We rent crop-spraying drones to farms and contractors, who treat them roughly and return them dirty. We want our own six-rotor spraying drone (a hexacopter).

1. Volume is 1,000 a year. It is a mid-priced product: cost matters, but so does a season without breakdowns.
2. It carries 40 litres of spray liquid, 40 kg.
3. It flies on the packs we already own: 68.4 V, 30 Ah, 13.5 kg. The body is 245 × 112 mm and hangs 237 mm below a head of 280 × 114 × 78 mm. Both narrow sides have a guide groove, and sprung catches that hook under an edge 60 mm below the head. The connector faces down from a lip on one long side of the head. One person swaps packs without tools.
4. Hovering with a full tank takes no more than 12.5 kW, and one charge lasts 0.14 h (8.4 minutes).
5. Full thrust is at least 1.5 times the full take-off weight.
6. It sprays at least 12 L/min in fine drops, evenly between outlets, and does not drip when stopped.
7. Ready to fly, it fits in a 3.5 m square and is under 1 m high. With a pack but no liquid it weighs at most 60 kg, so two people can lift it.
8. One person packs it down for our vans by hand, with no tools and no loose parts. Anyone can see whether it is locked for flight.
9. It works outdoors in the wet, among spray chemicals, up to 40 °C.
10. It reports the liquid left, detects ground and obstacles from 1 to 30 m, holds position to a few centimetres, and gives the pilot a view ahead.
11. Renters rinse and drain the tank without tools.
12. Damaged pieces are changed singly with ordinary hand tools.

# The design

**Lifting 40 kg on the given pack**

1. *Loads.* I budget 47.5 kg with the pack. A first sum of pieces and wiring comes nearer 53 kg, so I size for 93 kg at take-off: 93 × 9.81 / 6 = 152 N a rotor in hover. The structure is sized for 255 N a rotor at full throttle.

2. *Rotor size.* Six 1,016 mm propellers sweep 4.86 m². Ideal hover power is then about 8.1 kW, so 12.5 kW allows an overall efficiency of 65%. Propellers of 900 mm would need 12.5 × 1,016 / 900 = 14.1 kW, over the limit. Larger ones would need longer, heavier arms. The closest neighbouring tips pass about 40 mm apart.

3. *Drive.* Each propeller sits directly on a bought outrunner motor rated 7 N·m, 13 N·m peak, at about 2,500 rpm in hover. A gearbox would add a wearing part. The shaft turns in two 6901 bearings, and the lower one takes the 255 N thrust. I estimate hover torque about 6% above the continuous rating until about 5 litres are sprayed. That needs a heavier motor, rated for check 4's larger propellers at 40 °C, and a heat test.

4. *Blades.* Nylon softens when wet. PBT-GF30 stays stiff but leaves too little margin, as the weak spots show, so the blades are carbon fibre in epoxy. Each turns on an 11.8 mm steel sleeve between hub and strap, so the bolt clamps the sleeve and not the blade.

**Tank, pack and balance**

5. *Layout.* A central hub over the tank, with the pack upright on top, would stand 200 (ground clearance) + 541 (tank) + 72 (hub) + 315 (pack) = 1,128 mm high. Laid flat, the pack would cover the filler and its connector could not plug downward. So I use an open frame: the tank drops through the middle and the pack drops in behind it. The liquid's centre lies 60 mm forward and the pack's 171 mm aft: 40 × 60 = 2,400 against 13.5 × 171 = 2,310 kg·mm. An empty tank moves the balance about 45 mm aft, which the rotors trim.

6. *Frame.* Two 25 × 60 × 2 mm box beams join two end trays. Each tray carries three arms. One casting serves both ends, turned half round.

7. *Tank.* Rotomoulded HDPE resists the chemicals and suits a hollow shape at 1,000 a year. It hangs by its shoulders on weighing cells, which report the liquid left. Its wall stands 13 mm off the tray and 10 mm off the divider; whether a full, warm tank bulges less than that has to be measured, as touching would falsify the weighing.

**Arms that pack down and cannot open in flight**

8. *Folding or removable.* Removable arms would be loose parts with exposed connectors, so the arms fold. Side arms swing alongside the body. They are 735 mm long on hinges about 690 mm apart, so they must cross: the front pair folds aft and down, the rear pair forward and up, into clips with claws at two heights. End arms fold down.

9. *Lock.* A threaded collar can look shut when half turned. I use a sprung hook opposite the hinge, with a safety pin that enters only when the hook is home. At full throttle a side joint carries 255 × 0.735 = 187 N·m. The hinge pin is tilted 14°, and the joint bears 35 mm above the pins' mid-height. The worst hook, on a rear arm, takes 187 cos 14° / 0.035 / 2 + 187 sin 14° / 0.070 = 3.2 kN.

10. *Tubes.* Carbon tube, 40 × 36 mm, sees 255 × 667 mm / 2,161 mm³ = 79 MPa where it leaves its socket.

**Fine drops, no drips**

11. *Outlets.* Pressure nozzles need small holes that clog. Four spinning 84 mm discs make drops by speed instead. At 3 L/min and 10,000 rpm each needs 0.05 kg/s × 44 m/s × 0.042 m = 0.09 N·m; the motor gives 0.14.

12. *Flow.* Two diaphragm pumps, rated 8 L/min each, feed two discs each. A 2.5 mm orifice at each disc drops about 0.8 bar at 3 L/min and evens the flow. Its valve shuts below 0.3 bar; the full tank's head is only 0.05 bar.

**Keeping current away from liquid**

13. *Two bays.* The tray's closed deck parts a gasketed upper bay, with the boards, from a drained lower bay, with the hose manifolds. Cables pass through split grommets.

14. *Cables and hoses.* Hover draws 12,500 / 68.4 = 183 A, split between two power boards through 25 mm² wire. Each arm has two AWG8 wires. A loop in the lower bay feeds the fold, and a bush holds the loom in the tube. Hoses are PU: 12 mm suction, 10 mm pressure, 8 mm to the discs.

**Standing on rough ground**

15. Two bent 25 mm tube skids are tied by four braces that meet at the radar. The radar's underside is 57 mm above ground, for an all-round view under the tank. Stubble or stones can strike it, so check 8's taller skids must lift it too, to 107 mm.

**Making**

- Trays, arm roots, sockets, motor mounts, caps, nozzle holders and leg sockets: A380 die castings, 2,000 to 6,000 a year of each. They need draft and even walls; only fits, seats and holes are machined.
- Beams, braces and stalks: sawn 6061. Skids: bent tube.
- Divider, deck and small plates: laser-cut sheet.
- Pans, guides, clips, tees and atomiser bodies: moulded PA6-GF30. Covers: ASA, for sunlight.
- Propeller hubs: milled 6061. Hooks: hardened 420 stainless.
- Propeller blades: carbon fibre in epoxy, pressed in heated moulds.
- Bought: motors, controllers, tubes, pumps, meters, filter, weighing cells, radar, antennas, receiver, camera and lamps.

**Assembly and service**

1. Put sleeves and divider in the beams, roots on the trays, and trays on the beams.
2. Add power boards, battery guides, skids, clips, then the braces with the radar.
3. Build the arms with motors and lamps, pin them to the roots, fit the latches with the safety pins' lanyards, then clamp on the mounts' lower halves.
4. Hang the atomisers, then lower in the tank with its pumps.
5. Fit flight electronics, pans, gaskets and covers.
6. Fit propellers, then the pack.

An arm comes off at its hinge and latch once the cover and pan at its end are open and its loom and any hose are unplugged. Two bolts free a propeller's strap and both blades.

**Check against the brief**

1. Volume: processes suit 1,000 a year. Price: not costed; that must be done before release. A season without breakdowns: not shown; it needs an endurance test with rough handling and hard landings.
2. 40 L: not shown yet; the tank's inner volume has to be taken from the model and a moulded tank filled. Flying with 40 kg: to be tested with the heavier motors, as the present ones then run over their continuous torque.
3. Pack fits and lifts out by its handle: drawn to its sizes, but not assured, as the guides leave only 0.3 mm a side for the frame's tolerances and swelling. Snapping in when wet: missed, as its catches have only 0.2 mm under the guides, and nylon swells. The guides' lower edge must rise, but 1 mm would let the pack lift 1.2 mm before the catches hold it; the right height and side play have to be worked out with soaked guides and a pack.
4. 12.5 kW: missed by the sum, as 6 × 1.06 × 7 N·m × 262 rad/s = 11.7 kW at the shafts leaves 7% for losses of 10% or more. It needs 1,100 mm propellers (10.8 kW) on longer side arms, within 3.5 m, and on end arms 50 mm longer, to clear the nose cover. With 10% lost, 0.9 × 12.5 − 10.8 = 0.45 kW is left, enough to lift about 2.5 kg of added motors, arms and skids: to be tested. 0.14 h needs 1.75 of the pack's 2.05 kWh: to be tested with it.
5. Thrust: 6 × 255 / (93 × 9.81) = 1.68 times weight; to be tested.
6. 12 L/min, drop size, evenness and drips: to be tested; the pumps are rated 16 L/min together.
7. Swept size 3.01 × 2.93 m, height 0.85 m: met, also with check 4's propellers on side arms 0.19 m longer, at 3.01 + 2 × 0.19 + 0.08 = 3.47 m, and on its end arms, at 2.93 + 2 × 0.05 + 0.08 = 3.11 m. Check 8's skids and end tips 0.01 m higher make the height 0.85 + 0.05 + 0.01 = 0.91 m. Mass about 53 kg by estimate, over my budget but under 60: to be weighed with the longer arms and heavier motors.
8. Folding by hand without tools: met as drawn. The longer side arms would lower the folded front atomisers by 190 × 0.23 = 44 mm, onto the ground, so the skids must be 50 mm taller and the fold checked again for clearance. No loose parts: met, as a 100 mm wire lanyard ties each safety pin to its arm root; the sprung ball alone would let someone pull it right out of its lug. On the end arms the propeller passes about 58 mm above the lanyard's eye, so a pin left hanging there could reach the blades: those lanyards need a lower fastening and a shorter wire, still to be worked out. The lock is meant to be seen, not sensed; but pin, hook and root are all black, so the safety pins need a bright colour before anyone can see it. Folded end arms hang free and blades have no straps, so they can strike whoever carries the drone, and the van needs padding, until straps on the frame hold both; where they fasten has to be worked out with the longer arms.
9. Wet, chemicals and 40 °C: to be tested, motors first.
10. Liquid left: two 60 kg weighing modules carry the 40 kg and the tank; their reading is to be tested with hoses and cables on. View ahead: missed, as the nose arm with its 104 mm motor stands straight before the camera and hides about 11°; the camera must move below that arm. The radar is rated 1 to 30 m, but the skids' legs cross its view: to be tested, as is positioning.
11. Filter cap unscrews by hand, to rinse the mesh and drain the tank: met, but for a film on the flat floor and ledges. They must slope to the outlet, except where the pumps and weighing cells need level seats; there a second rinse must thin the film.
12. Single replacement with hand tools: met for most bolted pieces. Missed for a tube with its socket and any radio antenna, for a stalk and its ends, for the tank and its outlet, and for smaller sets such as a spray disc and its cover, which are bonded or welded, and for a motor and its controller, whose leads are soldered together. The motor needs sealed plug-in leads; may each bonded or welded set be one spare part?

Weak spots: for a blade of PBT-GF30 I estimate 87 MPa at full throttle, against about 110 MPa strength at 45 °C, and flutter from 3,700 rpm against 3,300. A thrown blade can kill, so the blades are carbon fibre in epoxy: stronger, stiffer, dearer. Their strength and flutter need a spin test. The fold collars should begin to yield near 320 N a rotor, against 255 N; that needs a load test, with thicker collars for 1.5 × 255 = 383 N on the longer arms. The worst hook then takes 3.2 × 1.5 × 0.925 / 0.735 = 6.0 kN, which it and its pins must bear in the same test.

The model below doesn't have the larger propellers, longer arms, taller skids, heavier motors with sealed plug-in leads, thicker fold collars, raised pack guides with the right side play, lower and shorter lanyards on the end arms, straps, bright safety pins, moved camera and sloped tank yet. Don't release it until they are in, the price is worked out and the tests are passed.

design.py (build123d, millimetres) builds the pieces and their assembly, and ends with product, the parts list, where each made piece names the folder of its shop programs. Part 1 of 4:

FILE: design.py
"""Six-rotor crop-spraying drone with a 40 litre tank. The nose points to -y."""
from math import atan2, cos, degrees, hypot, radians, sin, sqrt, tan
from typing import NamedTuple

from build123d import *


# Frame. The front tray is drawn; the rear one is the same casting turned half round.
TRAY_LOW, TRAY_TOP, TRAY_WALL, TRAY_BACK = 578, 650, 4, -235
ARM_Z, NOSE_Y, NOSE_X, SIDE_FACET, FACET_HALF = 613, -428, 80, (194, -358), 39
SWEEP, SIDE_RISE, END_RISE, MOTOR_ROLL = 12.5, 0.6, 7.5, 5
TRAY_SIDES, BOLT_PAD, LOOM_BORE = [4.5, 7, 4.5, 3, 4.5, 7, 4.5, 7], 3, 34  # thickness of each wall
TRAY_DRAFT = [1.5, SIDE_RISE, 1.2, 1.2, 1.2, SIDE_RISE, 1.5, END_RISE]
PILLARS, PILLAR_LOW = [(135, -385), (45, -256), (-45, -256), (-135, -385)], 606
SOCKET_WELL, CABLE_NOTCH = (-32, 32, -263, -245), (134, 624)
SPINE_X, SPINE_RISE, WEB_LOW, WEB_T, WEB_OFFSET = 34, 16, 582, 5.2, 32
MANIFOLD_AT = (0, -290, 580)
ENTRY_D, SUPPLY_ENTRY, SIGNAL_ENTRY = 25, (143, -282), (-143, -282)
LOOM_ENTRIES, LOOM_D, CABLE_D = {0: (-110, -342), 1: (110, -378), -1: (-110, -378)}, 12.6, 4.6
SUPPLY_BORES, SIGNAL_BORES = (11, 2), {"front": (13, 4), "rear": (16, 7)}  # circle and count
BEAM_X, BEAM_W, BEAM_H, BEAM_WALL, BEAM_END = 180, 25, 60, 2, 316
BEAM_TOP = TRAY_TOP - TRAY_WALL
BEAM_LOW, BEAM_IN, BEAM_OUT = BEAM_TOP - BEAM_H, BEAM_X - BEAM_W / 2, BEAM_X + BEAM_W / 2
LEG_BOLTS, TRAY_BOLT, GUIDE_BOLT = (190, 262), 304, 152
PAN_LOW, PAN_WALL, PAN_DRAFT = 508, 2.5, [27, 15, 17, 2, 2, 2, 2, 2, 17, 15, 27, 35]
PAN_RIBS = (-335, -297)
DIVIDER_Y, DIVIDER_LEG, SHEET = 110, 30, 2
DIVIDER_SCREWS, DIVIDER_HOLE = [(92, 596), (92, 636)], (140, 620)
CLIP_SCREWS, CLIP_WIDE, RING_AT, RING_D = [(22, 598), (22, 634)], 24, (257, 612), 98
BATTERY_Y, BATTERY_X, BATTERY_DEEP, BATTERY_LOW, BATTERY_TOP = 171, 122.5, 114, 413, 728
GUIDE_LOW, GUIDE_HALF, GUIDE_PLAY, GROOVE_HALF, CATCH_BITE = 590, 50, 0.3, 18, 3
DECK_Z, FLIGHT_AT, FLIGHT_BOARD, MODULE_AT = 665, (0, -283), (84, 62, 1.6), (94, -283)
DAMPERS = PILLARS[1:3] + [(x, 2 * FLIGHT_AT[1] - y) for x, y in PILLARS[1:3]]
MODULE_Z, AERIAL_SOCKETS = DECK_Z + SHEET + 11, [(-10, -17), (10, -17)]
FLIGHT_PORTS = {"J1": (-27, -25), "J2": (36, 1), "J3": (-36, 1), "J4": (4, -25), "J5": (21, -25)}
POWER_AT, POWER_BOARD = (0, -358, 657), (180, 72, 2.4)
TERMINAL_W, TERMINAL_HIGH, LUG_T, TERMINAL_PINS = 13, 10, 2.5, [(2.54 * i, 2.54 * j) for i in range(-2, 3) for j in range(-2, 3)]
POWER_PORTS = {"J1": (60, 21), "J2": (60, 0), "J3": (-40, 9), "J4": (40, -15), "J5": (-40, -15), "J6": (-12, -21), "J7": (-1, -21), "J8": (10, -21), "J9": (60, -29),
               "J10": (-68, -29), "J11": (2, 29), "J12": (20, 29), "J13": (-53, 29), "J14": (-33, 29), "J15": (-69, 29), "J16": (-13, 29), "J17": (-6, -11)}
CAMERA_PLATE, CAMERA_UP, CAMERA_SCREWS, LENS_D = (174, 40), 20.6, (-16, 16), 16
PLATE_X, PLATE_SIZE, PLATE_Y, COVER_TOP = 78, (45, 76), {"nose": -306, "tail": -324}, {"nose": 736, "tail": 726}

# Arms
TUBE_D, TUBE_BORE = 40, 36
SIDE_ROOT, END_ROOT, SIDE_ARM, END_ARM = 88, 120, 735, 430
ROOT_BASE_D, ROOT_PCD, COLLAR_D, COLLAR_FLAT, WAIST_D = 70, 54, 70, 25, 48
HINGE_X, KNUCKLE_R, HINGE_D, HINGE_TILT = 35, 9.5, 8, 14
CLEVIS_Y, KNUCKLE_Y, FORK_Y, MILLED_X = (4.2, 9.8), (6.4, 12.9), (14.1, 19.9), 25.2  # inner and outer cheeks
LATCH_Z, LATCH_PIN, LATCH_T, LATCH_OPEN, SPRING_Z, SPRING_SEATS, SPRING_BORE = 12, 6, 8, 18, -32, (22, 41), 6.4
CAM_OFFSET, CAM_PLAY, CAM_TIP, CAM_THROAT, CAM_FILLET = -0.5, 0.06, 5, -4.5, 2.8
SAFETY_Z, SAFETY_D, SAFETY_OUT, TAIL_UNDER = -24, 5, 20.5, 2.8
ROOT_PEGS, PEG_R, PEG_D = (30, 183), 33.25, 3.4
HINGE_LONG, LATCH_LONG, WASHER_M6, WASHER_M5 = 40, 20, 1.6, 1  # shoulders and washers
SOCKET_LONG, SOCKET_STOP, SOCKET_BORE, SET_SCREW_Z = 68, 6, 40.1, 42
END_FOLD, SIDE_FOLD = 110, 108
ANTENNA_S, ANTENNA_LONG = 390, 170

# Motor mounts: origin where the motor's axis meets the arm's
MOUNT_ENDS, TUBE_END, SHELL_R, SPLIT, LAMP_SEAT = (-188, 50), -128, 24, 0.5, 34
POST_Y, CLAMP_X, ESC_X, ESC_Z, EAR_HIGH = 28, (-175, -140, 41), (-175, -85), 26, 10
MOTOR_Z, MOTOR_D, MOTOR_HIGH = 28, 104, 52
MOTOR_SCREWS = [(x, y) for x in (20, -20) for y in (15, -15)]  # four M5 on a 50 mm circle
GLAND = (-92, -74, -13, 13)
KEY_X, KEY_D, BUSH_S, BUSH_LONG, BUSH_BORES = -157.5, 8, 26, 16, {"loom": 6, "hose": -9}
CAP_FINS = (-160, -144, -128, -24, -4, 16)
HUB_T, HUB_BLOCK, HUB_SCREWS, WASHER_T, STRAP_T = 8, (31, 20), [(x, y) for x in (8, -8) for y in (16, -16)], 1.5, 4

# Nozzles: origin on the holder's underside
HOLDER_LOW, STALK_X, STALK_LEAN, STALK_D, STALK_ENDS = -46, {"front": -64, "rear": -104}, {"front": 13, "rear": 5}, 25, (-8, -200)
TRUNNION_D, STALK_SWING, SADDLE_T, SADDLE_SCREWS = 10, 21.5, 5, [(x, y) for x in (20, -20) for y in (12, -12)]
QUILL_HIGH, STALK_STOW = 20, -26
BARREL_LOW, NECK_LOW, DUCT_X, DISC_Z, DISC_D, DISC_EYE = -288, -352, 23, -364, 84, 29
NECK_EARS, ATOMISER_SCREWS, VALVE_SEAT, VALVE_HIGH = [(-19, 23), (19, -23)], [(0, 12.5), (0, -12.5)], 7, 24

# Landing gear
SKID_D, SKID_X, SKID_LEAN, LEG_RAKE, SKID_BEND = 25, 270.5, 9, 16, 72
SKID_HEEL, SKID_HIGH, ARCH_HALF, ARCH_RISE, ARCH_ANGLE = 293, 570, 112, 20, 15
LEG_SOCKET, LEG_BORE, LEG_BOLT_Z, LEG_BOLT_SEAT = 50, 25.3, -32, 16
LEG_CLIPS, CLIP_EYE = (-184, -362), 17
TEE_PEG = (26, 4.2)  # its place up the leg and its hole
BRACE_D, BRACE_Z, BRACE_GAPS, HUB_HALF, HUB_BOLTS, RADAR_D, RADAR_HIGH = 14, 176, (26, 17), 11, 36, 100, 108

# Tank
TANK_WALL, TANK_ROUND, TANK_BLEND = 3.5, 12, 6
TANK_FRONT, TANK_BACK, TANK_TOP, TANK_SEAT, TANK_FLOOR = -224, 101, 783, 676, 242
SHOULDER_X, WAIST_X, KEEL_X, TANK_SEAM = 199, 153, 42, -53
PUMP_ROOF, CHANNEL_X, CHANNEL_Y = 345, 116, 52
BEAD_TOP = 495  # the front bead ends under the belly pan, so that a full tank bulges without touching the frame
NECK_D, NECK_HIGH, NECK_LEAN, FILLER_D = 92, 66, 24, 66
NECK = Location((-135, TANK_SEAM, 768), (0, -NECK_LEAN, 0))
CAP_D, CAP_HIGH, CAP_WALL, CAP_SEAL, TAB_T = 112, 32, 2.5, 2, 4
THREAD_LEAD, THREAD_Z, SEAL_D, SEAL_T, VENT_D = 16, 19, 88, 3, 8
SUMP_Y, SUMP_D = -145, 25
LEVEL_AT, LEVEL_D = (-36, TANK_FRONT, 318), 12
INSERT_D, INSERT_LONG, INSERT_POCKET = 8, 10, (7.2, 14)  # self-tapping M5 inserts in blind pockets
BOWL_D, BOWL_PITCH, BOWL_SEAT, OUTLET_Z = 32, 2, -33, -15
CELL_X, CELL_Y, CELL_BOLTS = BEAM_X, (-165, 45), (-85, -35)
SHOE = (22, 70, 4)
PUMP_X, PUMP_FEET = 84, [(x, y) for x in (-27, 27) for y in (20, 68)]
GUARD_ENDS, GUARD_SCREWS, GUARD_Z = (-218, 95), (-92, -28), 18

# Propellers
PROP_R, PIVOT_R, ROOT_D, ROOT_T, SLEEVE_D = 508, 36, 36, 13, 12
# distance from the pivot, chord ahead of and behind the blade's axis, thickness, pitch angle, camber
BLADE_ROWS = [(7, 16, 16, 5.7, 0, 0), (24, 18, 20, 6, 2, 0.2), (45, 21, 28, 6.2, 10, 1.2), (75, 25, 42, 6.3, 17, 3), (110, 30, 54, 6.3, 19, 4),
              (150, 31, 54, 6.3, 17, 4), (200, 29, 48, 6.1, 14, 3.6), (260, 26, 41, 5.4, 11.5, 3), (320, 23, 34, 4.5, 9.5, 2.5),
              (380, 19, 27, 3.5, 8, 2), (425, 15, 22, 2.8, 7.2, 1.5), (455, 10, 18, 2.3, 6.8, 1), (PROP_R - PIVOT_R, 2, 14, 1.8, 6.5, 0.5)]
BLADE_EDGE, BLADE_SWING, BLADE_STOW = 1.0, [-108.6, 111], 85
SHANK_LONG, SHANK_EDGE, SHANK_RISE = 55, 5.5, 1  # the shank has blunt edges at the eye, and rises as a loaded blade does

# Covers
COVER_WALL, COVER_ROUND, COVER_Z, SKIRT_DRAFT, GASKET_T = 2.5, 7, 651.9, 3, 3
GASKET_EDGES = [(-1, 6), (2.5, 6)]  # inset and corner radius
POST_AT, POST_D, POST_TOP = (153, -366), 39, 764


# ---------------------------------------------------------------- plain features
def slope(angle):
    return tan(radians(angle))


def polar(radius, angle):
    return radius * cos(radians(angle)), radius * sin(radians(angle))


def circle_of(diameter, count, start=0):
    return [polar(diameter / 2, start + 360 * k / count) for k in range(count)]


def corners(x0, x1, y0, y1):
    return [(x0, y0), (x1, y0), (x1, y1), (x0, y1)]


def both_sides(half):
    """An anticlockwise outline from its +x half."""
    return half + [(-x, y) for x, y in reversed(half)]


def block(x0, x1, y0, y1, z0, z1):
    return Solid.make_box(abs(x1 - x0), abs(y1 - y0), abs(z1 - z0), Plane((min(x0, x1), min(y0, y1), min(z0, z1))))


def rod(start, end, diameter):
    way = Vector(end) - Vector(start)
    return Solid.make_cylinder(diameter / 2, way.length, Plane(start, z_dir=way))


def pin(x, y, diameter, z0, z1):
    return rod((x, y, z0), (x, y, z1), diameter)


def post(x, y, diameter, z0, z1, draft=1.0):
    """A boss or cored hole: that diameter at z0, drafted toward z1."""
    high = abs(z1 - z0)
    return Solid.make_cone(diameter / 2, diameter / 2 - high * slope(draft), high, Plane((x, y, z0), z_dir=(0, 0, z1 - z0)))


def inset(points, by):
    """An anticlockwise outline with each side moved inward; by is one size, or one for each side."""
    by = by if isinstance(by, list) else [by] * len(points)
    lines = []
    for (x0, y0), (x1, y1), step in zip(points, points[1:] + points[:1], by):
        long = hypot(x1 - x0, y1 - y0)
        a, b = (y1 - y0) / long, (x0 - x1) / long
        lines.append((a, b, a * x0 + b * y0 - step))
    return [((c * e - b * f) / (a * e - b * d), (a * f - c * d) / (a * e - b * d)) for (a, b, c), (d, e, f) in zip(lines[-1:] + lines, lines)]


def outline(points, z=0, radius=0):
    wire = Wire.make_polygon([(x, y, z) for x, y in points])
    if radius:
        face = Face(wire)
        wire = face.fillet_2d(radius, face.vertices()).outer_wire()
    return wire


def prism(points, z0, z1, radius=0):
    return Solid.extrude(Face(outline(points, z0, radius)), (0, 0, z1 - z0))


def drafted(points, z0, z1, draft=1.0, radius=0):
    """The outline at z0, drawn to z1 with draft: one angle, or one for each side."""
    by = [abs(z1 - z0) * slope(a) for a in (draft if isinstance(draft, list) else [draft] * len(points))]
    return Solid.make_loft([outline(points, z0, radius), outline(inset(points, by), z1, radius)], ruled=True)


def rib(start, end, thick, z0, z1, draft=1.0):
    u, v = polar(thick / 2, degrees(atan2(end[1] - start[1], end[0] - start[0])) + 90)
    return drafted([(start[0] - u, start[1] - v), (end[0] - u, end[1] - v), (end[0] + u, end[1] + v), (start[0] + u, start[1] + v)], z0, z1, draft)


def turned(profile):
    """(radius, z) points revolved about Z."""
    return Solid.revolve(Face(Wire.make_polygon([(r, 0, z) for r, z in profile])), 360, Axis.Z)


def facet(view, start, end):
    """A plane seen edge-on in the view "xy", "xz" or "yz"; the material lies to the left from start to end."""
    spread = lambda u, v: tuple({view[0]: u, view[1]: v}.get(axis, 0) for axis in "xyz")
    return spread(*start), spread(end[1] - start[1], start[0] - end[0])


def mirrored(facets):
    return facets + [((-p[0], p[1], p[2]), (-n[0], n[1], n[2])) for p, n in facets if n[0]]


def faceted(facets, radius, wall=0.0):
    """The body inside these (point, normal) planes with all edges rounded, less wall all round."""
    body = block(-600, 600, -600, 600, -300, 1200)
    for point, normal in facets:
        body = body.split(Plane(point, z_dir=normal).offset(-radius), Keep.BOTTOM)
    return body.solid().offset_3d(None, radius - wall, kind=Kind.ARC).solid()


class Bore(NamedTuple):
    """A machined hole. kind: "drill", "flat" (flat bottom), "ream" or "tap"; thread: the length of a blind thread."""
    at: tuple
    along: tuple
    d: float
    depth: float
    kind: str = "drill"
    thread: float = 0


PITCH = {3: 0.5, 4: 0.7, 5: 0.8, 6: 1.0, 10: 1.0}
UP, DOWN = (0, 0, 1), (0, 0, -1)
FLIP, HALF_TURN = Rot(180, 0, 0), Rot(0, 0, 180)


def bores(holes):
    solids = []
    for at, along, d, depth, kind, thread in holes:
        profile = [(d / 2, thread), ((d - PITCH[d]) / 2, thread), ((d - PITCH[d]) / 2, depth - 0.3 * (d - PITCH[d]))] if thread else [(d / 2, depth)]
        solids.append(facing(at, along) * turned([(0, 0), (d / 2, 0), *profile, (0, depth)]))
    return solids


def facing(at, way):
    return Plane(Vector(at), z_dir=Vector(way)).location


def point(place, x=0.0, y=0.0, z=0.0):
    return (place * Pos(x, y, z)).position


def way(place, x=0.0, y=0.0, z=0.0):
    return (point(place, x, y, z) - place.position).normalized()


# ---------------------------------------------------------------- skeleton
class Arm:
    """The frames of one arm. end: the tray it is bolted to; side: 0 for the middle arm, else that tray's +x or -x side."""

    def __init__(self, number, end, side):
        self.number, self.end, self.side, self.ccw = number, end, side, number % 2 == 1
        self.tray = ENDS[end]
        self.length, root = (SIDE_ARM, SIDE_ROOT) if side else (END_ARM, END_ROOT)
        self.frame = self.tray * root_seat(side) * Pos(root, 0, 0)
        self.hinge = self.frame * hinge_turn(side, end)
        self.mount = self.frame * Pos(self.length, 0, 0) * Rot(-side * MOTOR_ROLL, 0, 0)
        self.antenna = self.mount * Pos(ANTENNA_S - self.length, 0, 0)
        self.motor = self.mount * Pos(0, 0, MOTOR_Z)
        self.hub = self.motor * Pos(0, 0, MOTOR_HIGH) * Rot(0, 0, 90)
        self.pivots = [self.hub * Rot(0, 0, turn) * Pos(PIVOT_R, 0, HUB_T) for turn in (0, 180)]
        self.saddle = self.mount * Pos(STALK_X[end], 0, HOLDER_LOW) * self.tray * FLIP
        self.stalk = self.mount * Pos(STALK_X[end], 0, HOLDER_LOW) * Rot(side * STALK_LEAN[end], 0, 0)
        self.head = self.stalk * Rot(0, 0, 90 - 90 * side)
        self.atomiser = self.stalk * Rot(0, 0, -90 * side)
        self.bush = self.frame * Plane((BUSH_S, 0, 0), x_dir=UP, z_dir=(1, 0, 0)).location
        self.root_base = self.hinge * Pos(0, 0, -root)

    def stowed(self):
        """Where the folded tube's axis crosses y = 0."""
        folded = self.hinge * Pos(HINGE_X, 0, 0) * Rot(0, SIDE_FOLD, 0) * Pos(-HINGE_X, 0, 0)
        along = way(folded, z=1)
        return folded.position - along * (folded.position.Y / along.Y)


def root_seat(side):
    """On the front tray's wall, X along the arm."""
    if side:
        return Pos(side * SIDE_FACET[0], SIDE_FACET[1], ARM_Z) * Rot(0, 0, -90 + side * (90 - SWEEP)) * Rot(0, -SIDE_RISE, 0)
    return Pos(0, NOSE_Y, ARM_Z) * Rot(0, 0, -90) * Rot(0, -END_RISE, 0)


def hinge_turn(side, end):
    """Z along the arm, X toward the hinge pin. End arms fold down, front side arms aft and down, rear ones forward and up."""
    across, up = polar(1, (-HINGE_TILT if end == "front" else HINGE_TILT) if side else -90)
    return Plane((0, 0, 0), x_dir=(0, side * across, up), z_dir=(1, 0, 0)).location


ENDS = {"front": Location(), "rear": HALF_TURN}
ARMS = [Arm(k + 1, end, side) for k, (end, side) in enumerate([("front", 0), ("front", 1), ("rear", -1), ("rear", 0), ("rear", 1), ("front", -1)])]
SIDE_ARMS = [arm for arm in ARMS if arm.side]
ANTENNA_ARMS = [a for a in SIDE_ARMS if a.end == "front"]

SKID = Pos(SKID_X, 0, SKID_D / 2) * Rot(0, -SKID_LEAN, 0) * Plane.YZ.location
KNEE = Vector(SKID_HEEL, SKID_BEND) + Vector(*polar(SKID_BEND, LEG_RAKE))
LEG_LONG = (SKID_HIGH - KNEE.Y) / cos(radians(LEG_RAKE))
LEG_END = KNEE + Vector(*polar(LEG_LONG, 90 + LEG_RAKE))


def leg_frame(aft):
    """At the top of the +x skid's rear (aft = 1) or front leg; Z up the leg, X outward."""
    run, rise = polar(1, 90 + LEG_RAKE)
    return Plane(point(SKID, aft * LEG_END.X, LEG_END.Y), x_dir=way(SKID, z=1), z_dir=way(SKID, aft * run, rise)).location


def tee_frame(aft):
    """Where the brace meets that leg; X up the leg, the brace in the XY plane."""
    leg = leg_frame(aft)
    up = way(leg, z=1)
    at = leg.position + up * ((BRACE_Z - leg.position.Z) / up.Z)
    return Plane(at, x_dir=up, z_dir=up.cross(Vector(-at.X, -at.Y))).location


TEE_AT = tee_frame(1).position
BRACE_SPAN, BRACE_BEARING = hypot(TEE_AT.X, TEE_AT.Y), degrees(atan2(TEE_AT.Y, TEE_AT.X))
TEE_ANGLE = way(tee_frame(1), x=1).get_angle(Vector(-TEE_AT.X, -TEE_AT.Y))
TEE_SCREWS = [(0, -20.5), *((Vector(38, side * 15).rotate(Axis.Z, TEE_ANGLE).X, Vector(38, side * 15).rotate(Axis.Z, TEE_ANGLE).Y) for side in (1, -1))]


# ---------------------------------------------------------------- frame
def tray_plan(z, share=0.0):
    """share: how far through the walls, from outside."""
    x, y = SIDE_FACET
    u, v = polar(FACET_HALF, 90 - SWEEP)
    plan = both_sides([(NOSE_X, NOSE_Y), (x - u, y - v), (x + u, y + v), (x + u, TRAY_BACK)])
    return inset(plan, [(z - ARM_Z) * slope(a) + share * wall / cos(radians(a)) for a, wall in zip(TRAY_DRAFT, TRAY_SIDES)])


def cover_plan():
    return inset(tray_plan(TRAY_TOP), 1)


def cover_screws():
    """On the outside of a cover's skirt, Z outward."""
    plan, high, seats = cover_plan(), 8, []
    for edge, share in ((0, 0.3), (2, 0.42), (4, 0.58), (6, 0.7)):
        a, b = Vector(plan[edge]), Vector(plan[edge + 1])
        out = Vector(b.Y - a.Y, a.X - b.X).normalized()
        at = a + (b - a) * share - out * high * slope(SKIRT_DRAFT) + (0, 0, COVER_Z + high)
        seats.append(Plane(at, x_dir=b - a, z_dir=out + (0, 0, slope(SKIRT_DRAFT))).location)
    return seats


def tray_room(share, top):
    return Solid.make_loft([outline(tray_plan(z, share), z, 7 - 4 * share) for z in (TRAY_LOW - bool(share), top)], ruled=True)


def tray_notches():
    """For the beams, the leg sockets' flanges and the cables beside them."""
    def notches(x0, x1, deep, top):
        return [drafted(corners(*sorted((side * x0, side * x1)), TRAY_BACK - deep, TRAY_BACK + 5), top, TRAY_LOW - 1, -3) for side in (1, -1)]

    cables = [notch.fillet(10, notch.edges().filter_by(Axis.Y).group_by(Axis.Z)[-1]) for notch in notches(CABLE_NOTCH[0], BEAM_X, 6, CABLE_NOTCH[1])]
    return notches(BEAM_IN - 0.5, BEAM_OUT + 1, 6, BEAM_TOP) + notches(BEAM_X, BEAM_X + 20, 40, BEAM_LOW + 1) + cables


def web_point(x):
    """On the line that runs behind a side arm's axis, clear of its bolts."""
    return x, SIDE_FACET[1] + (SIDE_FACET[0] - abs(x)) * slope(SWEEP) + WEB_OFFSET / cos(radians(SWEEP))


def tray_casting():
    """A deep web ties the side arms' roots to each other, and two spines lead the end arm's moment into it. The closed deck parts the dry bay
    under the cover from the drained one below, where the hoses run."""
    top, kerb = BEAM_TOP + 2, BEAM_IN - 3.2
    web = [web_point(x) for x in (-205, -SPINE_X, SPINE_X, 205)]
    with BuildPart() as webs:
        add([rib((x, NOSE_Y - 5), (x, y), 4.6, top, WEB_LOW - 4) for x, y in web[1:3]])
        split(bisect_by=Plane((0, NOSE_Y + TRAY_SIDES[-1], WEB_LOW + 2), z_dir=(0, -slope(SPINE_RISE), 1)))
        add(drafted([(x, y - WEB_T / 2) for x, y in web] + [(x, y + WEB_T / 2) for x, y in reversed(web)], top, WEB_LOW))
        add([rib(web_point(x), (x, TRAY_BACK), 4.4, top, CABLE_NOTCH[1] + 1, 1.2) for x in (kerb, -kerb)])
        add([post(x, y, 8, PILLAR_LOW, top, -0.8) for x, y in PILLARS] + [post(x, y, 8.4, TRAY_TOP - 16, top, -1) for x, y in DAMPERS[2:]])
        add(post(*MANIFOLD_AT[:2], 8, MANIFOLD_AT[2], top, -0.8))
        add(tray_room(0.5, TRAY_TOP - 1), mode=Mode.INTERSECT)
    with BuildPart() as tray:
        add(tray_room(0, TRAY_TOP))
        add(tray_room(1, BEAM_TOP), mode=Mode.SUBTRACT)
        add(webs.part)
        add([post(side * BEAM_X, -TRAY_BOLT, 28, TRAY_TOP, TRAY_TOP + BOLT_PAD, 30) for side in (1, -1)])
        add([post(x, POWER_AT[1] + y, 7.4, TRAY_TOP, POWER_AT[2], 3) for x, y in power_screws()])
        add(tray_notches() + [post(x, y, 3.1, TRAY_TOP, TRAY_TOP - 9, 3) for x, y in DAMPERS], mode=Mode.SUBTRACT)
        add(drafted(corners(*SOCKET_WELL), BEAM_TOP - 0.3, TRAY_TOP + 1, -3, 6), mode=Mode.SUBTRACT)
        add([post(x, y, ENTRY_D, BEAM_TOP, TRAY_TOP, -2) for x, y in (*LOOM_ENTRIES.values(), SUPPLY_ENTRY, SIGNAL_ENTRY)], mode=Mode.SUBTRACT)
        for seat in cover_screws():
            foot = [point(seat, x, -9.5, z) for x, z in ((-9, -COVER_WALL), (9, -COVER_WALL), (9, -9), (-9, -9))]
            add(drafted([(p.X, p.Y) for p in foot], TRAY_TOP, TRAY_TOP + 15, SKIRT_DRAFT))
    return tray.part


def tray_holes():
    holes = [Bore((side * BEAM_X, -y, TRAY_TOP + pad), DOWN, 6.6, TRAY_WALL + pad + 3) for side in (1, -1) for y, pad in ((LEG_BOLTS[1], 0), (TRAY_BOLT, BOLT_PAD))]
    for side, end in [(0, "front")] + [(side, end) for side in (1, -1) for end in ENDS]:
        seat = root_seat(side) * hinge_turn(side, end)
        holes += [Bore(point(seat, x, y), way(seat, z=-1), 6.6, TRAY_SIDES[1] + 3) for x, y in circle_of(ROOT_PCD, 4, 45)]
        holes += [Bore(point(seat, *polar(PEG_R, turn)), way(seat, z=-1), PEG_D + 0.3, 5) for turn in ROOT_PEGS]
        if end == "front":
            holes.append(Bore(seat.position, way(seat, z=-1), LOOM_BORE, TRAY_SIDES[1] + 1))
    holes += [Bore((x, y, TRAY_TOP), DOWN, 4, 13, "tap", 10) for x, y in DAMPERS] + [Bore((x, y, PILLAR_LOW), UP, 4, 13, "tap", 10) for x, y in PILLARS]
    holes += [Bore(Vector(POWER_AT) + (x, y), DOWN, 3, 9.5, "tap", 7) for x, y in power_screws()]
    holes += [Bore(point(seat, z=-COVER_WALL + 0.1), way(seat, z=-1), 4, 10, "tap") for seat in cover_screws()]
    return holes + [Bore(MANIFOLD_AT, UP, 4, 13, "tap", 10)]


def drilled(blank, holes, *cuts):
    with BuildPart() as piece:
        add(blank)
        for cut in cuts:
            add(cut, mode=Mode.SUBTRACT)
        for kind in ("flat", "drill", "ream", "tap"):
            if some := [hole for hole in holes if hole.kind == kind]:
                add(bores(some), mode=Mode.SUBTRACT)
    return piece.part


def make_end_tray():
    return drilled(tray_casting(), tray_holes())


BEAM_BOLTS = [side * y for y in (*LEG_BOLTS, TRAY_BOLT) for side in (-1, 1)] + [GUIDE_BOLT, *CELL_BOLTS]


def beam_holes():
    """Pilot holes go through both webs, so one beam serves either side."""
    holes = [Bore((0, y, BEAM_H), DOWN, 6.6, 5) for y in BEAM_BOLTS] + [Bore((0, y, 0), UP, 10.2, 6) for y in BEAM_BOLTS]
    for side in (1, -1):
        pilots = DIVIDER_SCREWS + [(side * y, z) for y, z in CLIP_SCREWS]
        holes += [Bore((side * BEAM_W / 2, y, z - BEAM_LOW), (-side, 0, 0), 3.3, 4) for y, z in pilots]
    return holes


def make_side_beam():
    with BuildPart() as beam:
        with BuildSketch(Plane.XZ), Locations((0, BEAM_H / 2)):
            RectangleRounded(BEAM_W, BEAM_H, 2)
            Rectangle(BEAM_W - 2 * BEAM_WALL, BEAM_H - 2 * BEAM_WALL, mode=Mode.SUBTRACT)
        extrude(amount=BEAM_END, both=True)
        add(bores(beam_holes()), mode=Mode.SUBTRACT)
    return beam.part


def tube(outside, inside, z0, z1, holes=()):
    with BuildPart() as piece:
        with BuildSketch(Plane.XY.offset(z0)):
            Circle(outside / 2)
            Circle(inside / 2, mode=Mode.SUBTRACT)
        extrude(amount=z1 - z0)
        if holes:
            add(bores(holes), mode=Mode.SUBTRACT)
    return piece.part


def make_crush_sleeve():
    return tube(10, 7, 0, BEAM_H - BEAM_WALL)


def pan_plan(z, wall=0.0):
    rim = inset(tray_plan(TRAY_LOW), 0.8)
    notch_x, notch_y = 159, -276
    plan = both_sides(rim[:3] + [(rim[2][0], notch_y), (notch_x, notch_y), (notch_x, rim[3][1])])
    return inset(plan, [(TRAY_LOW - z) * slope(a) + wall / cos(radians(a)) for a in PAN_DRAFT])


def pan_body(wall):
    body = Solid.make_loft([outline(pan_plan(z, wall), z, 4 - wall) for z in (PAN_LOW + wall, TRAY_LOW - 0.3 + bool(wall))], ruled=True)
    return body.fillet(3.2 - wall, body.edges().group_by(Axis.Z)[0])


def board_screws(size, edge=6):
    return [(x * (size[0] / 2 - edge), y * (size[1] / 2 - edge)) for x in (1, -1) for y in (1, -1)]


def power_screws():
    return board_screws(POWER_BOARD) + [(x, -3) for x in (26, -26)]


WORK_LAMP = Plane((0, pan_plan(532)[0][1], 532), x_dir=(1, 0, 0), z_dir=(0, -1, -slope(PAN_DRAFT[-1]))).location


def pan_drains():
    """Where the floor's ribs cross, so that every cell runs dry"""
    return [post(x, y, 8, PAN_LOW, PAN_LOW + 7, -2) for x in (-120, -20, 20, 120) for y in PAN_RIBS]


def pan_moulding():
    floor = PAN_LOW + PAN_WALL
    with BuildPart() as grid:
        add([rib((x, -420), (x, -230), 1.6, floor - 1, floor + 3.5) for x in (-120, -70, -20, 20, 70, 120)])
        add([rib((-190, y), (190, y), 1.6, floor - 1, floor + 3) for y in PAN_RIBS])
        add(pan_body(PAN_WALL / 2), mode=Mode.INTERSECT)
    with BuildPart() as pan:
        add(pan_body(0))
        add(pan_body(PAN_WALL), mode=Mode.SUBTRACT)
        add(grid.part)
        add([post(x, y, 14, PILLAR_LOW, PAN_LOW, -1.2) & pan_body(PAN_WALL / 2).fuse(block(-150, 150, -400, -245, TRAY_LOW - 5, TRAY_TOP)) for x, y in PILLARS])
        add([post(x, y, 9.5, PILLAR_LOW - PAN_WALL, PAN_LOW - 1, -1.2) for x, y in PILLARS], mode=Mode.SUBTRACT)
        add([pin(x, y, 4.5, PILLAR_LOW - 5, PILLAR_LOW) for x, y in PILLARS], mode=Mode.SUBTRACT)
        add(pan_drains(), mode=Mode.SUBTRACT)
    return pan.part


def pan_holes():
    return [Bore(point(WORK_LAMP, x), way(WORK_LAMP, z=-1), d, 6) for x, d in ((-55, 4.5), (0, 8), (55, 4.5))]


def make_belly_pan():
    return drilled(pan_moulding(), pan_holes())


def cover_body(which, wall):
    plan, top = cover_plan(), COVER_TOP[which]
    facets = [((0, 0, top), UP), ((0, 0, COVER_Z - 15), DOWN)]
    for a, b in zip(plan, plan[1:] + plan[:1]):
        out = Vector(b[1] - a[1], a[0] - b[0]).normalized()
        facets.append(((*a, COVER_Z), (out.X, out.Y, slope(SKIRT_DRAFT))))
    if which == "nose":
        facets += mirrored([facet("xz", (197, 714), (135, top)), facet("yz", (-358, top), (-420, 697)), facet("yz", (-240, 726), (-254, top)),
                            ((184, -392, 681), (0.3, -0.55, 0.85))])
    else:
        facets += mirrored([facet("xz", (197, 711), (160, top)), facet("yz", (-372, top), (-421, 682)), ((184, -392, 692), (0.22, -0.62, 0.72))])
    with BuildPart() as body:
        add(faceted(facets, COVER_ROUND, wall))
        if which == "nose":
            add([post(side * POST_AT[0], POST_AT[1], POST_D - 2 * wall, POST_TOP - wall, 675, -2) for side in (1, -1)])
        else:
            add(drafted(inset(corners(-56, 56, -270, -200), -wall), COVER_Z - 20, top + 5, -1.5, 6 + wall), mode=Mode.SUBTRACT)
        split(bisect_by=Plane.XY.offset(COVER_Z - bool(wall)))
    return body.part


def cooling_plates(which):
    return [Pos(side * PLATE_X, PLATE_Y[which], COVER_TOP[which] - 0.8) for side in (1, -1)]


def camera_window():
    """Bevelled at its top and sides. A sill under it keeps the gasket's line whole."""
    plan = both_sides([(82, COVER_Z + 3.5), (72, 689)])
    sections = [(plan, 410), (inset(plan, -0.2), 417.5), (inset(plan, [-16, -10, -16, -0.4]), 424), (inset(plan, [-18, -12, -18, -2]), 480)]
    return Plane.XZ * Solid.make_loft([outline(points, z, 2) for points, z in sections], ruled=True)


def cover_moulding(which):
    outside, inside = cover_body(which, 0), cover_body(which, COVER_WALL)
    with BuildPart() as cover:
        add(outside)
        add(inside, mode=Mode.SUBTRACT)
        for grow, depth in ((0.6, 2), (-12, -3)):
            with BuildSketch(*cooling_plates(which)):
                RectangleRounded(PLATE_SIZE[0] + grow, PLATE_SIZE[1] + grow, 3)
            extrude(amount=depth, mode=Mode.SUBTRACT)
        if which == "nose":
            add([pin(side * POST_AT[0], POST_AT[1], 12.4, POST_TOP - 5, POST_TOP) for side in (1, -1)], mode=Mode.SUBTRACT)
            add(camera_window(), mode=Mode.SUBTRACT)
    return cover.part


def cover_holes():
    return [Bore(point(seat, z=0.1), way(seat, z=-1), 4.4, 5) for seat in cover_screws()]


def make_nose_cover():
    return drilled(cover_moulding("nose"), cover_holes())


def make_tail_cover():
    return drilled(cover_moulding("tail"), cover_holes())


def gasket(plan):
    with BuildPart() as seal:
        for (by, radius), mode in zip(GASKET_EDGES, (Mode.ADD, Mode.SUBTRACT)):
            add(prism(inset(plan, by), 0, GASKET_T, radius), mode=mode)
    return seal.part


def make_nose_gasket():
    return gasket(cover_plan())


def tail_plan():
    half = cover_plan()[:4]
    return both_sides(half + [(56.5, half[3][1]), (56.5, -270.5)])


def make_tail_gasket():
    return gasket(tail_plan())


def make_cooling_plate():
    """Sheds the heat of the dry bay."""
    with BuildPart() as plate:
        with BuildSketch():
            RectangleRounded(*PLATE_SIZE, 3)
        extrude(amount=1)
    return plate.part


def make_well_cover():
    """Bonded over the front tray's unused socket well"""
    with BuildPart() as cover:
        add(prism(inset(corners(*SOCKET_WELL), -4), 0, 1, 8))
    return cover.part


def make_cell_guard():
    """Shuts the gap between beam and tank, and touches neither. X runs aft, Y up."""
    with BuildPart() as guard:
        add(prism(corners(*GUARD_ENDS, 2, TANK_SEAT - BEAM_TOP - 2), -SHEET / 2, SHEET / 2, 3))
        with Locations([(y, GUARD_Z) for y in GUARD_SCREWS]):
            Hole(2.25)
    return guard.part


def divider_openings():
    with BuildSketch() as openings:
        with Locations(DIVIDER_HOLE, (-DIVIDER_HOLE[0], DIVIDER_HOLE[1])):
            Circle(15)
        with Locations((0, BEAM_LOW + BEAM_H / 2)), GridLocations(76, 0, 3, 1):
            SlotOverall(60, 30)
    return openings.sketch


def make_divider():
    with BuildPart() as divider:
        with BuildSketch(Plane.XY.offset(BEAM_LOW)):
            with Locations((0, DIVIDER_Y - DIVIDER_LEG)):
                RectangleRounded(2 * BEAM_IN, 2 * DIVIDER_LEG, 2 * SHEET)
                RectangleRounded(2 * (BEAM_IN - SHEET), 2 * (DIVIDER_LEG - SHEET), SHEET, mode=Mode.SUBTRACT)
                Rectangle(400, 100, align=(Align.CENTER, Align.MAX), mode=Mode.SUBTRACT)
        extrude(amount=BEAM_H)
        with BuildSketch(Plane.XZ.offset(-DIVIDER_Y)):
            add(divider_openings())
        extrude(amount=SHEET, mode=Mode.SUBTRACT)
        add([rod((-200, y, z), (200, y, z), 4.8) for y, z in DIVIDER_SCREWS], mode=Mode.SUBTRACT)
    return divider.part


def guide_section():
    """Its underside from the catch edge outward, then its upper side back."""
    face = BATTERY_X + GUIDE_PLAY
    return [(face + 3, GUIDE_LOW), (face + 5, BEAM_TOP - 9), (face + 9, BEAM_TOP), (BEAM_OUT + 1, BEAM_TOP),
            (BEAM_OUT + 1, TRAY_TOP), (face + 6, TRAY_TOP), (face + 0.5, TRAY_TOP - 13), (face, GUIDE_LOW)]


def make_battery_guide():
    """Hangs on the beam, and its gussets bear on it. The flared mouth and the pointed tongue centre the pack from 6 mm off;
    the fit is closest at the lower edge, which takes the pack's catches"""
    face, half = BATTERY_X + GUIDE_PLAY, GROOVE_HALF - GUIDE_PLAY
    with BuildPart() as guide:
        add(Plane.XZ * prism(guide_section(), -GUIDE_HALF - 1, GUIDE_HALF + 1))
        add(drafted(corners(face - 1, BEAM_OUT, -GUIDE_HALF, GUIDE_HALF), GUIDE_LOW, TRAY_TOP, 0.6), mode=Mode.INTERSECT)
        for side in (1, -1):
            sections = [(GUIDE_LOW, 0, 0, 1), (TRAY_TOP - 12, 0.5, 0.5, 3), (TRAY_TOP - 1, 4, 2.2, 8)]
            add(Solid.make_loft([outline(corners(face - 6 + dx, face + back, side * (half - 4.2 + (z - GUIDE_LOW) / 90), side * (half - dy)), z) for z, dx, dy, back in sections], ruled=True))
        for y in (-44, 0, 44):
            gusset = Plane.XZ * prism([(face + 2, GUIDE_LOW + 6), (BEAM_IN - 0.2, BEAM_TOP - 14), (BEAM_IN, BEAM_TOP + 1), (face + 8, BEAM_TOP + 1), (face + 3, BEAM_TOP - 9)], -60, 60)
            add(gusset & rib((face, y), (BEAM_X, y), 3, BEAM_TOP + 1, GUIDE_LOW, 0.6))
        add([post(BEAM_X, y - BATTERY_Y, 6.8, TRAY_TOP, BEAM_TOP) for y in (GUIDE_BOLT, LEG_BOLTS[0])], mode=Mode.SUBTRACT)
    return guide.part


CLIP = Pos(BEAM_OUT, -CLIP_WIDE / 2, 0) * Rot(0, 0, 0.6) * Plane((0, 0, 0), x_dir=UP, z_dir=(0, 1, 0)).location
CLIP_R, CLIP_SHIFT, CLAW_WALL, CLAW_LIP, CLAW_OPEN = 24.7, 2, 5, 19.5, 8
CLAWS = {arm.end: (arm.stowed().Z, arm.stowed().X - BEAM_OUT + CLIP_SHIFT, out) for arm, out in zip(ARMS[1:3], (-1, 1))}


def clip_moulding():
    """X is height, Y the distance from the beam. 
    The claws stand far enough out for the folded motors and stalks to clear covers and aerials"""
    loop = (RING_AT[1], RING_AT[0] - BEAM_OUT)
    on_ring = lambda centre, radius, angle: tuple(Vector(centre) + polar(radius, angle))[:2]
    with BuildPart() as clip:
        for (x, y, out), foot in zip(CLAWS.values(), (BEAM_LOW + 2, BEAM_TOP - 2)):
            heel, back, toe, knee = (foot, 2), on_ring((x, y), CLIP_R + 1, out * 20 - 90), on_ring((x, y), CLIP_R + 1, -out * 60 - 90), on_ring(loop, RING_D / 2 - 2, out * 18 - 90)
            add([rib(a, b, 2.8, 0, high, 0.6) for a, b, high in ((heel, back, CLIP_WIDE - 1), (toe, on_ring(loop, RING_D / 2 - 2, out * 72 - 90), 9), ((knee[0], 2), knee, 9))])
            add(drafted([(knee[0], 2), heel, back, (x, y), toe, on_ring(loop, RING_D / 2 - 2, out * 72 - 90), loop, knee][::out], 0, 2.4))
            add(post(x, y, 2 * (CLIP_R + CLAW_WALL), 0, CLIP_WIDE))
            add(post(x, y, 2 * CLIP_R, 0, CLIP_WIDE, -1), mode=Mode.SUBTRACT)
            mouth = [(0.3 - CLIP_R, 0), (CLAW_LIP, 0), (CLAW_LIP, 17), (36, 35), (36, 42), (-38, 42), (-38, 24), (0.3 - CLIP_R, 8)]
            add(drafted([(x + out * u, y + v) for u, v in mouth][::out], 0, CLIP_WIDE, -1), mode=Mode.SUBTRACT)
        add(post(*loop, RING_D, 0, CLIP_WIDE - 6))
        add(post(*loop, RING_D - 7.6, 0, CLIP_WIDE, -1), mode=Mode.SUBTRACT)
        lug = corners(loop[0] - 9, loop[0] + 9, loop[1] - RING_D / 2 + 1.5, loop[1] - RING_D / 2 + 22)
        add([drafted(corners(BEAM_LOW, BEAM_TOP, 0, 4), 0, CLIP_WIDE + 18, 0.6), drafted(lug, 0, CLIP_WIDE - 8, 1, 3)])
        add(drafted(inset(lug, 3), 0, CLIP_WIDE, -1, 1), mode=Mode.SUBTRACT)
    return clip.part


def clip_seats():
    return [CLIP.inverse() * facing((BEAM_OUT + 3.33, y, z), (1, 0, 0)) for y, z in CLIP_SCREWS]


def clip_holes():
    return [Bore(point(seat, z=0.2), way(seat, z=-1), 4.5, 6) for seat in clip_seats()]


def make_stowage_clip():
    return drilled(clip_moulding(), clip_holes())


def module_screws():
    return [(side * MODULE_AT[0] + x, MODULE_AT[1]) for side in (1, -1) for x in (-22, 22)]


def deck_blank():
    """Floats on four gel dampers; with the board and both modules it weighs 0.3 kg and swings at 15 Hz, against 42 Hz of the rotors."""
    with BuildPart() as deck:
        with BuildSketch():
            with Locations(FLIGHT_AT):
                RectangleRounded(2 * MODULE_AT[0] + 64, FLIGHT_BOARD[1] + 6, 6)
            with Locations(DAMPERS + module_screws()):
                Circle(2.25, mode=Mode.SUBTRACT)
        extrude(amount=SHEET)
    return deck.part


def deck_holes():
    return [Bore((FLIGHT_AT[0] + x, FLIGHT_AT[1] + y, SHEET), DOWN, 4.2, 6) for x, y in board_screws(FLIGHT_BOARD, 4.5)]


def make_deck():
    return drilled(deck_blank(), deck_holes())


LENS = Plane((0, cover_plan()[0][1], COVER_Z), x_dir=(1, 0, 0), z_dir=(0, -1, slope(SKIRT_DRAFT))).location * Pos(0, CAMERA_UP, -COVER_WALL - SHEET)


def make_camera_plate():
    """Bonded behind the nose's window with elastic sealant, it shuts the window and carries the camera."""
    with BuildPart() as plate:
        with BuildSketch():
            RectangleRounded(*CAMERA_PLATE, 3)
            Circle(LENS_D / 2 + 0.3, mode=Mode.SUBTRACT)
            with Locations([(x, 0) for x in CAMERA_SCREWS]):
                Circle(2.25, mode=Mode.SUBTRACT)
        extrude(amount=SHEET)
    return plate.part


def bare_board(size, screws):
    with BuildPart() as board:
        with BuildSketch():
            RectangleRounded(*size[:2], 3)
            with Locations(screws):
                Circle(1.6, mode=Mode.SUBTRACT)
        extrude(amount=size[2])
    return board.part


def make_power_board():
    return drilled(bare_board(POWER_BOARD, power_screws()), [Bore(Vector(POWER_PORTS[ref]) + at, UP, 1.6, 3) for ref in ("J1", "J2") for at in TERMINAL_PINS])


def make_flight_board():
    return bare_board(FLIGHT_BOARD, board_screws(FLIGHT_BOARD, 4.5))


# ---------------------------------------------------------------- landing gear
def skid_corners():
    """The corners of the skid's centre line from one end to the other, before bending rounds them."""
    arch = ARCH_HALF + SKID_BEND * slope(ARCH_ANGLE / 2)
    half = [(arch, ARCH_RISE), (arch + ARCH_RISE / slope(ARCH_ANGLE), 0), (LEG_END.X + SKID_HIGH * slope(LEG_RAKE), 0), (LEG_END.X, SKID_HIGH)]
    return [(-x, y) for x, y in reversed(half)] + half


def skid_holes():
    bolts = [Bore(point(SKID.inverse() * leg_frame(aft), SKID_D / 2, 0, LEG_BOLT_Z), DOWN, 5.3, SKID_D + 3) for aft in (1, -1)]
    tees = [SKID.inverse() * tee_frame(aft) for aft in (1, -1)]
    return bolts + [Bore(point(tee, TEE_PEG[0], 0, SKID_D / 2), way(tee, z=-1), TEE_PEG[1], 4) for tee in tees]


def make_skid():
    with BuildPart() as skid:
        with BuildLine() as path:
            FilletPolyline(skid_corners(), radius=SKID_BEND)
        with BuildSketch(Plane(LEG_END, z_dir=(*polar(1, 90 + LEG_RAKE), 0))):
            Circle(SKID_D / 2)
            Circle(SKID_D / 2 - 1.5, mode=Mode.SUBTRACT)
        sweep(path=path.wire())
        add(bores(skid_holes()), mode=Mode.SUBTRACT)
    return skid.part


def beam_underside(aft):
    """As a leg socket sees it."""
    return Plane(leg_frame(aft).inverse() * Pos(0, 0, BEAM_LOW))


def leg_socket_casting(aft):
    local, under = leg_frame(aft).inverse(), beam_underside(aft)
    y0, y1 = sorted((aft * (LEG_BOLTS[0] - 10), aft * (LEG_BOLTS[1] + 9)))
    rim = [point(local, x, y, BEAM_LOW) for x, y in corners(BEAM_X - 18, BEAM_X + 18, y0, y1)]
    with BuildPart() as socket:
        add(drafted(inset([(p.X, p.Y) for p in rim], -0.5), 30, -25, 0.6, 5))
        split(bisect_by=under.offset(-7))
        add(post(0, 0, 36, 20, -LEG_SOCKET, 1))
        split(bisect_by=under, keep=Keep.BOTTOM)
        add(post(0, 0, 23.4, -LEG_SOCKET, -0.6, 1.2), mode=Mode.SUBTRACT)
        add(post(0, 0, 21.4, -2, 25, 1.2), mode=Mode.SUBTRACT)
    return socket.part


def leg_socket_holes(aft):
    local = leg_frame(aft).inverse()
    return [Bore(point(local, BEAM_X, aft * y, BEAM_LOW), way(local, z=-1), 6, 12, "tap") for y in LEG_BOLTS]


def tube_bore(diameter, floor, mouth):
    """With a lead-in of 0.8."""
    r = diameter / 2
    return turned([(0, floor), (r, floor), (r, mouth + (0.8 if mouth < floor else -0.8)), (r + 0.8, mouth), (0, mouth)])


def leg_socket(aft):
    seats = [rod((side * LEG_BOLT_SEAT, 0, LEG_BOLT_Z), (side * 20, 0, LEG_BOLT_Z), 12) for side in (1, -1)]
    return drilled(leg_socket_casting(aft), leg_socket_holes(aft), tube_bore(LEG_BORE, 0, -LEG_SOCKET), seats, rod((-20, 0, LEG_BOLT_Z), (20, 0, LEG_BOLT_Z), 5.3))


def make_leg_socket_a():
    return leg_socket(1)


def make_leg_socket_b():
    return leg_socket(-1)


def make_brace():
    return tube(BRACE_D, BRACE_D - 2, 0, round(BRACE_SPAN - sum(BRACE_GAPS)))


def trough(bearing, start, end, diameter):
    """A solid half-round bar lying along that bearing, with its ends drafted."""
    r = diameter / 2
    return Rot(0, 0, bearing) * (Solid.make_cylinder(r, end - start, Plane((start, 0, 0), DOWN, (1, 0, 0))) & drafted(corners(start, end, -r - 2, r + 2), -0.1, r + 1, 2)).solid()


def tee_half(hand):
    """hand 1 takes the screws' heads and is pegged to the leg, hand -1 takes their threads."""
    screws = [(x, hand * y) for x, y in TEE_SCREWS]
    with BuildPart() as half:
        add([trough(0, -38, 38, SKID_D + 6), trough(hand * TEE_ANGLE, 5, 60, BRACE_D + 6)])
        add(drafted([(-34, hand * 10), (36, hand * 10), screws[2], screws[1]][::hand], 0, 3.3, 2))
        add(drafted([(-16, -hand * 12), (-3, -hand * 22), (3, -hand * 22), (16, -hand * 12)][::hand], 0, 3.3, 2))
        add([post(x, y, 9.4, 0, 4 if hand > 0 else 10) for x, y in screws])
        add([post(x, y, 4.6 if hand > 0 else 3.35, 0, 11, 0.6) for x, y in screws], mode=Mode.SUBTRACT)
        add([rod((-40, 0, 0), (40, 0, 0), SKID_D), rod((0, 0, 0), (*polar(62, hand * TEE_ANGLE), 0), BRACE_D)], mode=Mode.SUBTRACT)
        if hand > 0:
            add(post(TEE_PEG[0], 0, TEE_PEG[1] - 0.1, SKID_D / 2 + 1, SKID_D / 2 - 2.5, 2))
        split(bisect_by=Plane.XY.offset(0.3))
    return half.part


def make_tee_half_a():
    return tee_half(1)


def make_tee_half_b():
    return tee_half(-1)


def make_brace_hub_half():
    bearings = [turn + side * BRACE_BEARING for turn in (0, 180) for side in (1, -1)]
    with BuildPart() as half:
        add(post(0, 0, RADAR_D - 2, 0, HUB_HALF, 3))
        fillet(half.edges().sort_by(Axis.Z)[-1], 3)
        add([trough(bearing, 40, 68, BRACE_D + 6) for bearing in bearings])
        add(post(0, 0, RADAR_D - 7, 0, HUB_HALF - 2.5, 3), mode=Mode.SUBTRACT)
        add([rib(polar(BRACE_GAPS[0] - 3.5, bearing), polar(46.5, bearing), BRACE_D + 4, HUB_HALF - 2, 0) for bearing in bearings])
        add([post(x, y, 8.4, 0, HUB_HALF - 1, -1) for x, y in circle_of(2 * HUB_BOLTS, 4)])
        add([post(x, y, 4.8, 0, HUB_HALF, 0.6) for x, y in circle_of(2 * HUB_BOLTS, 4)] + [post(0, 0, 16, 0, HUB_HALF)], mode=Mode.SUBTRACT)
        add([trough(bearing, BRACE_GAPS[0] - 1, 70, BRACE_D) for bearing in bearings], mode=Mode.SUBTRACT)
        split(bisect_by=Plane.XY.offset(0.3))
    return half.part

# ---------------------------------------------------------------- folding joints
def lugs(eye, radius, web, inner, outer):
    """A pair of lugs between y = inner and outer, cast with drafted machining stock on both cheeks."""
    out = 1 if eye[0] > 0 else -1
    free_end = 1 if web[0][1] + web[-1][1] < 0 else -1
    with BuildPart() as pair:
        with BuildSketch(Plane.XZ):
            with Locations(eye):
                Circle(radius)
            Polygon(*(web if out * free_end < 0 else web[::-1]), align=None)
        extrude(amount=-outer - 2)
        for y, cheek in ((inner - 0.25, -1), (outer + 0.25, 1)):
            split(bisect_by=Plane((out * 49, y, free_end * 9), z_dir=(out * slope(0.9), cheek, free_end * slope(0.7))), keep=Keep.BOTTOM)
        mirror(about=Plane.XZ)
    return pair.part


def cheek_cuts(lug_sizes, z0, z1):
    """What the mill takes off the lugs: (side, inner, outer) for each pair."""
    cuts = []
    for side, inner, outer in lug_sizes:
        cuts += [block(side * MILLED_X, side * 50, y0, y1, z0, z1) for y0, y1 in ((-inner, inner), (outer, outer + 6), (-outer - 6, -outer))]
    return cuts


ROOT_CHEEKS = (-38, 14)
ROOT_LUGS, SOCKET_LUGS = [(1, *FORK_Y), (-1, *CLEVIS_Y)], [(1, *KNUCKLE_Y), (-1, *CLEVIS_Y)]


def collar_pockets(way):
    """Cored from the joint face, which lies at z = 0; way: the side that the casting is on. The ribs between them take the thrust's moment."""
    groove = turned([(25.3, 0), (31, 0), (30.5, 6 * way), (25.8, 13.5 * way)])
    return [(groove & drafted(corners(*span, *reach), 0, 15 * way, 2, 3)).solid() for span in ((-20.6, -10.5), (-5, 5), (10.5, 20.6)) for reach in ((-40, -16.5), (16.5, 40))]


def root_casting(long):
    base, waist, collar = ROOT_BASE_D / 2, WAIST_D / 2, COLLAR_D / 2
    skin = [(0, -long), (base, -long), (base, 12 - long), (29, 27 - long), (waist, -47), (waist, -1), (0, -1)]
    fork = lugs((HINGE_X, 0), KNUCKLE_R, [(10, -0.5), (HINGE_X, -0.5), (HINGE_X + 6, -7.2), (10, -30)], *FORK_Y)
    clevis = lugs((-HINGE_X, -LATCH_Z), 7, [(-15, -3), (-HINGE_X, -5.1), (-HINGE_X - 6.9, -12.5), (-HINGE_X - 6, SAFETY_Z - 2), (-HINGE_X - 2, SAFETY_Z - 6), (-15, -36)], *CLEVIS_Y)
    with BuildPart() as room:
        add(turned([(0, -long), (base - 3.5, -long), (base - 3.9, 12 - long), (25.6, 26 - long), (21, -48), (19.9, -3), (20.1, -1), (21, 0), (0, 0)]))
        boss = drafted(corners(ROOT_PCD / 2 - 5, 45, -5, 5), -long, -48, [-1.4, 0, -1.4, -0.7], 4.7)
        add([Rot(0, 0, turn) * boss for turn in range(45, 360, 90)], mode=Mode.SUBTRACT)
    with BuildPart() as root:
        add(turned([(0, -38), (waist - 0.3, -38), (waist + 2.4, -20), (collar, -7), (collar, 0), (0, 0)]))
        Box(2 * COLLAR_FLAT, 100, 100, mode=Mode.INTERSECT)
        add([turned(skin), fork, clevis])
        add(block(-MILLED_X - 0.4, -waist, -LATCH_T / 2, LATCH_T / 2, -6, -1.2))  # milled with the cheeks, for the latch's heel
        add([room.part, *collar_pockets(-1)], mode=Mode.SUBTRACT)
        add([post(x, y, 4.4, -long, 16 - long, 1.5) for x, y in circle_of(ROOT_PCD, 4, 45)], mode=Mode.SUBTRACT)
        add([post(*polar(PEG_R, turn), PEG_D, -long, -long - 3, 5) for turn in ROOT_PEGS])  # they locate and clock it on the tray
    return root.part


def cross_bore(x, z, d, half):
    return Bore((x, half, z), (0, -1, 0), d, 2 * half + 4, "ream")


def root_holes(long):
    holes = [Bore((x, y, -long), UP, 6, 19, "tap", 15) for x, y in circle_of(ROOT_PCD, 4, 45)]
    return holes + [cross_bore(HINGE_X, 0, HINGE_D + 0.03, FORK_Y[1]), cross_bore(-HINGE_X, -LATCH_Z, LATCH_PIN + 0.02, CLEVIS_Y[1]),
                    cross_bore(-HINGE_X, SAFETY_Z, SAFETY_D + 0.1, CLEVIS_Y[1])._replace(kind="drill")]


def arm_root(long):
    spring_seat = rod((-SPRING_SEATS[0], 0, SPRING_Z), (-WAIST_D, 0, SPRING_Z), SPRING_BORE)
    return drilled(root_casting(long), root_holes(long), cheek_cuts(ROOT_LUGS, *ROOT_CHEEKS), spring_seat)


def make_side_root():
    return arm_root(SIDE_ROOT)


def make_end_root():
    return arm_root(END_ROOT)


def socket_casting():
    """The joint face is crowned, so it bears midway between hinge and latch. The heel on the hinge lugs meets the root's flat at the end of the fold."""
    waist, collar = WAIST_D / 2, COLLAR_D / 2
    heel = Vector(COLLAR_FLAT - HINGE_X, -11).rotate(Axis.Z, END_FOLD) + (HINGE_X, 0)
    knuckle = lugs((HINGE_X, 0), KNUCKLE_R, [(15, 0.5), (HINGE_X, 0.5), (HINGE_X, 0.1 - KNUCKLE_R), (heel.X, heel.Y), (heel.X + 0.4, 1), (HINGE_X + 10, 10), (15, 30)], *KNUCKLE_Y)
    clevis = lugs((-HINGE_X, LATCH_Z), 7, [(-15, 3), (-HINGE_X, 5.1), (-HINGE_X - 2, 18.6), (-15, 28)], *CLEVIS_Y)
    with BuildPart() as socket:
        add(turned([(0, 0), (collar, 0), (collar, 7), (waist + 1.6, 20), (waist + 0.2, 30), (waist - 0.1, SOCKET_LONG), (0, SOCKET_LONG)]))
        Box(WAIST_D + 0.6, 100, 200, mode=Mode.INTERSECT)
        for side in (1, -1):
            split(bisect_by=Plane((side * 10, 0, 0), z_dir=(-side * slope(1.5), 0, 1)))
        add([knuckle, clevis])
        add(collar_pockets(1), mode=Mode.SUBTRACT)
        add(turned([(0, 0), (18.9, 0), (18.3, 0.7), (18.2, 3), (19.25, SOCKET_STOP - 0.5), (19.8, SOCKET_LONG), (0, SOCKET_LONG)]), mode=Mode.SUBTRACT)
    return socket.part


def socket_holes():
    pins = [cross_bore(HINGE_X, 0, 10, KNUCKLE_Y[1]), cross_bore(-HINGE_X, LATCH_Z, LATCH_PIN + 0.02, CLEVIS_Y[1])]
    return pins + [Bore((0, side * (WAIST_D / 2 + 0.2), SET_SCREW_Z), (0, -side, 0), 4, 8, "tap") for side in (1, -1)]


def make_arm_socket():
    return drilled(socket_casting(), socket_holes(), tube_bore(SOCKET_BORE, SOCKET_STOP, SOCKET_LONG), cheek_cuts(SOCKET_LUGS, -14, 30))


def cam_radius():
    return hypot(2 * LATCH_Z, CAM_OFFSET) + LATCH_PIN / 2 + CAM_PLAY
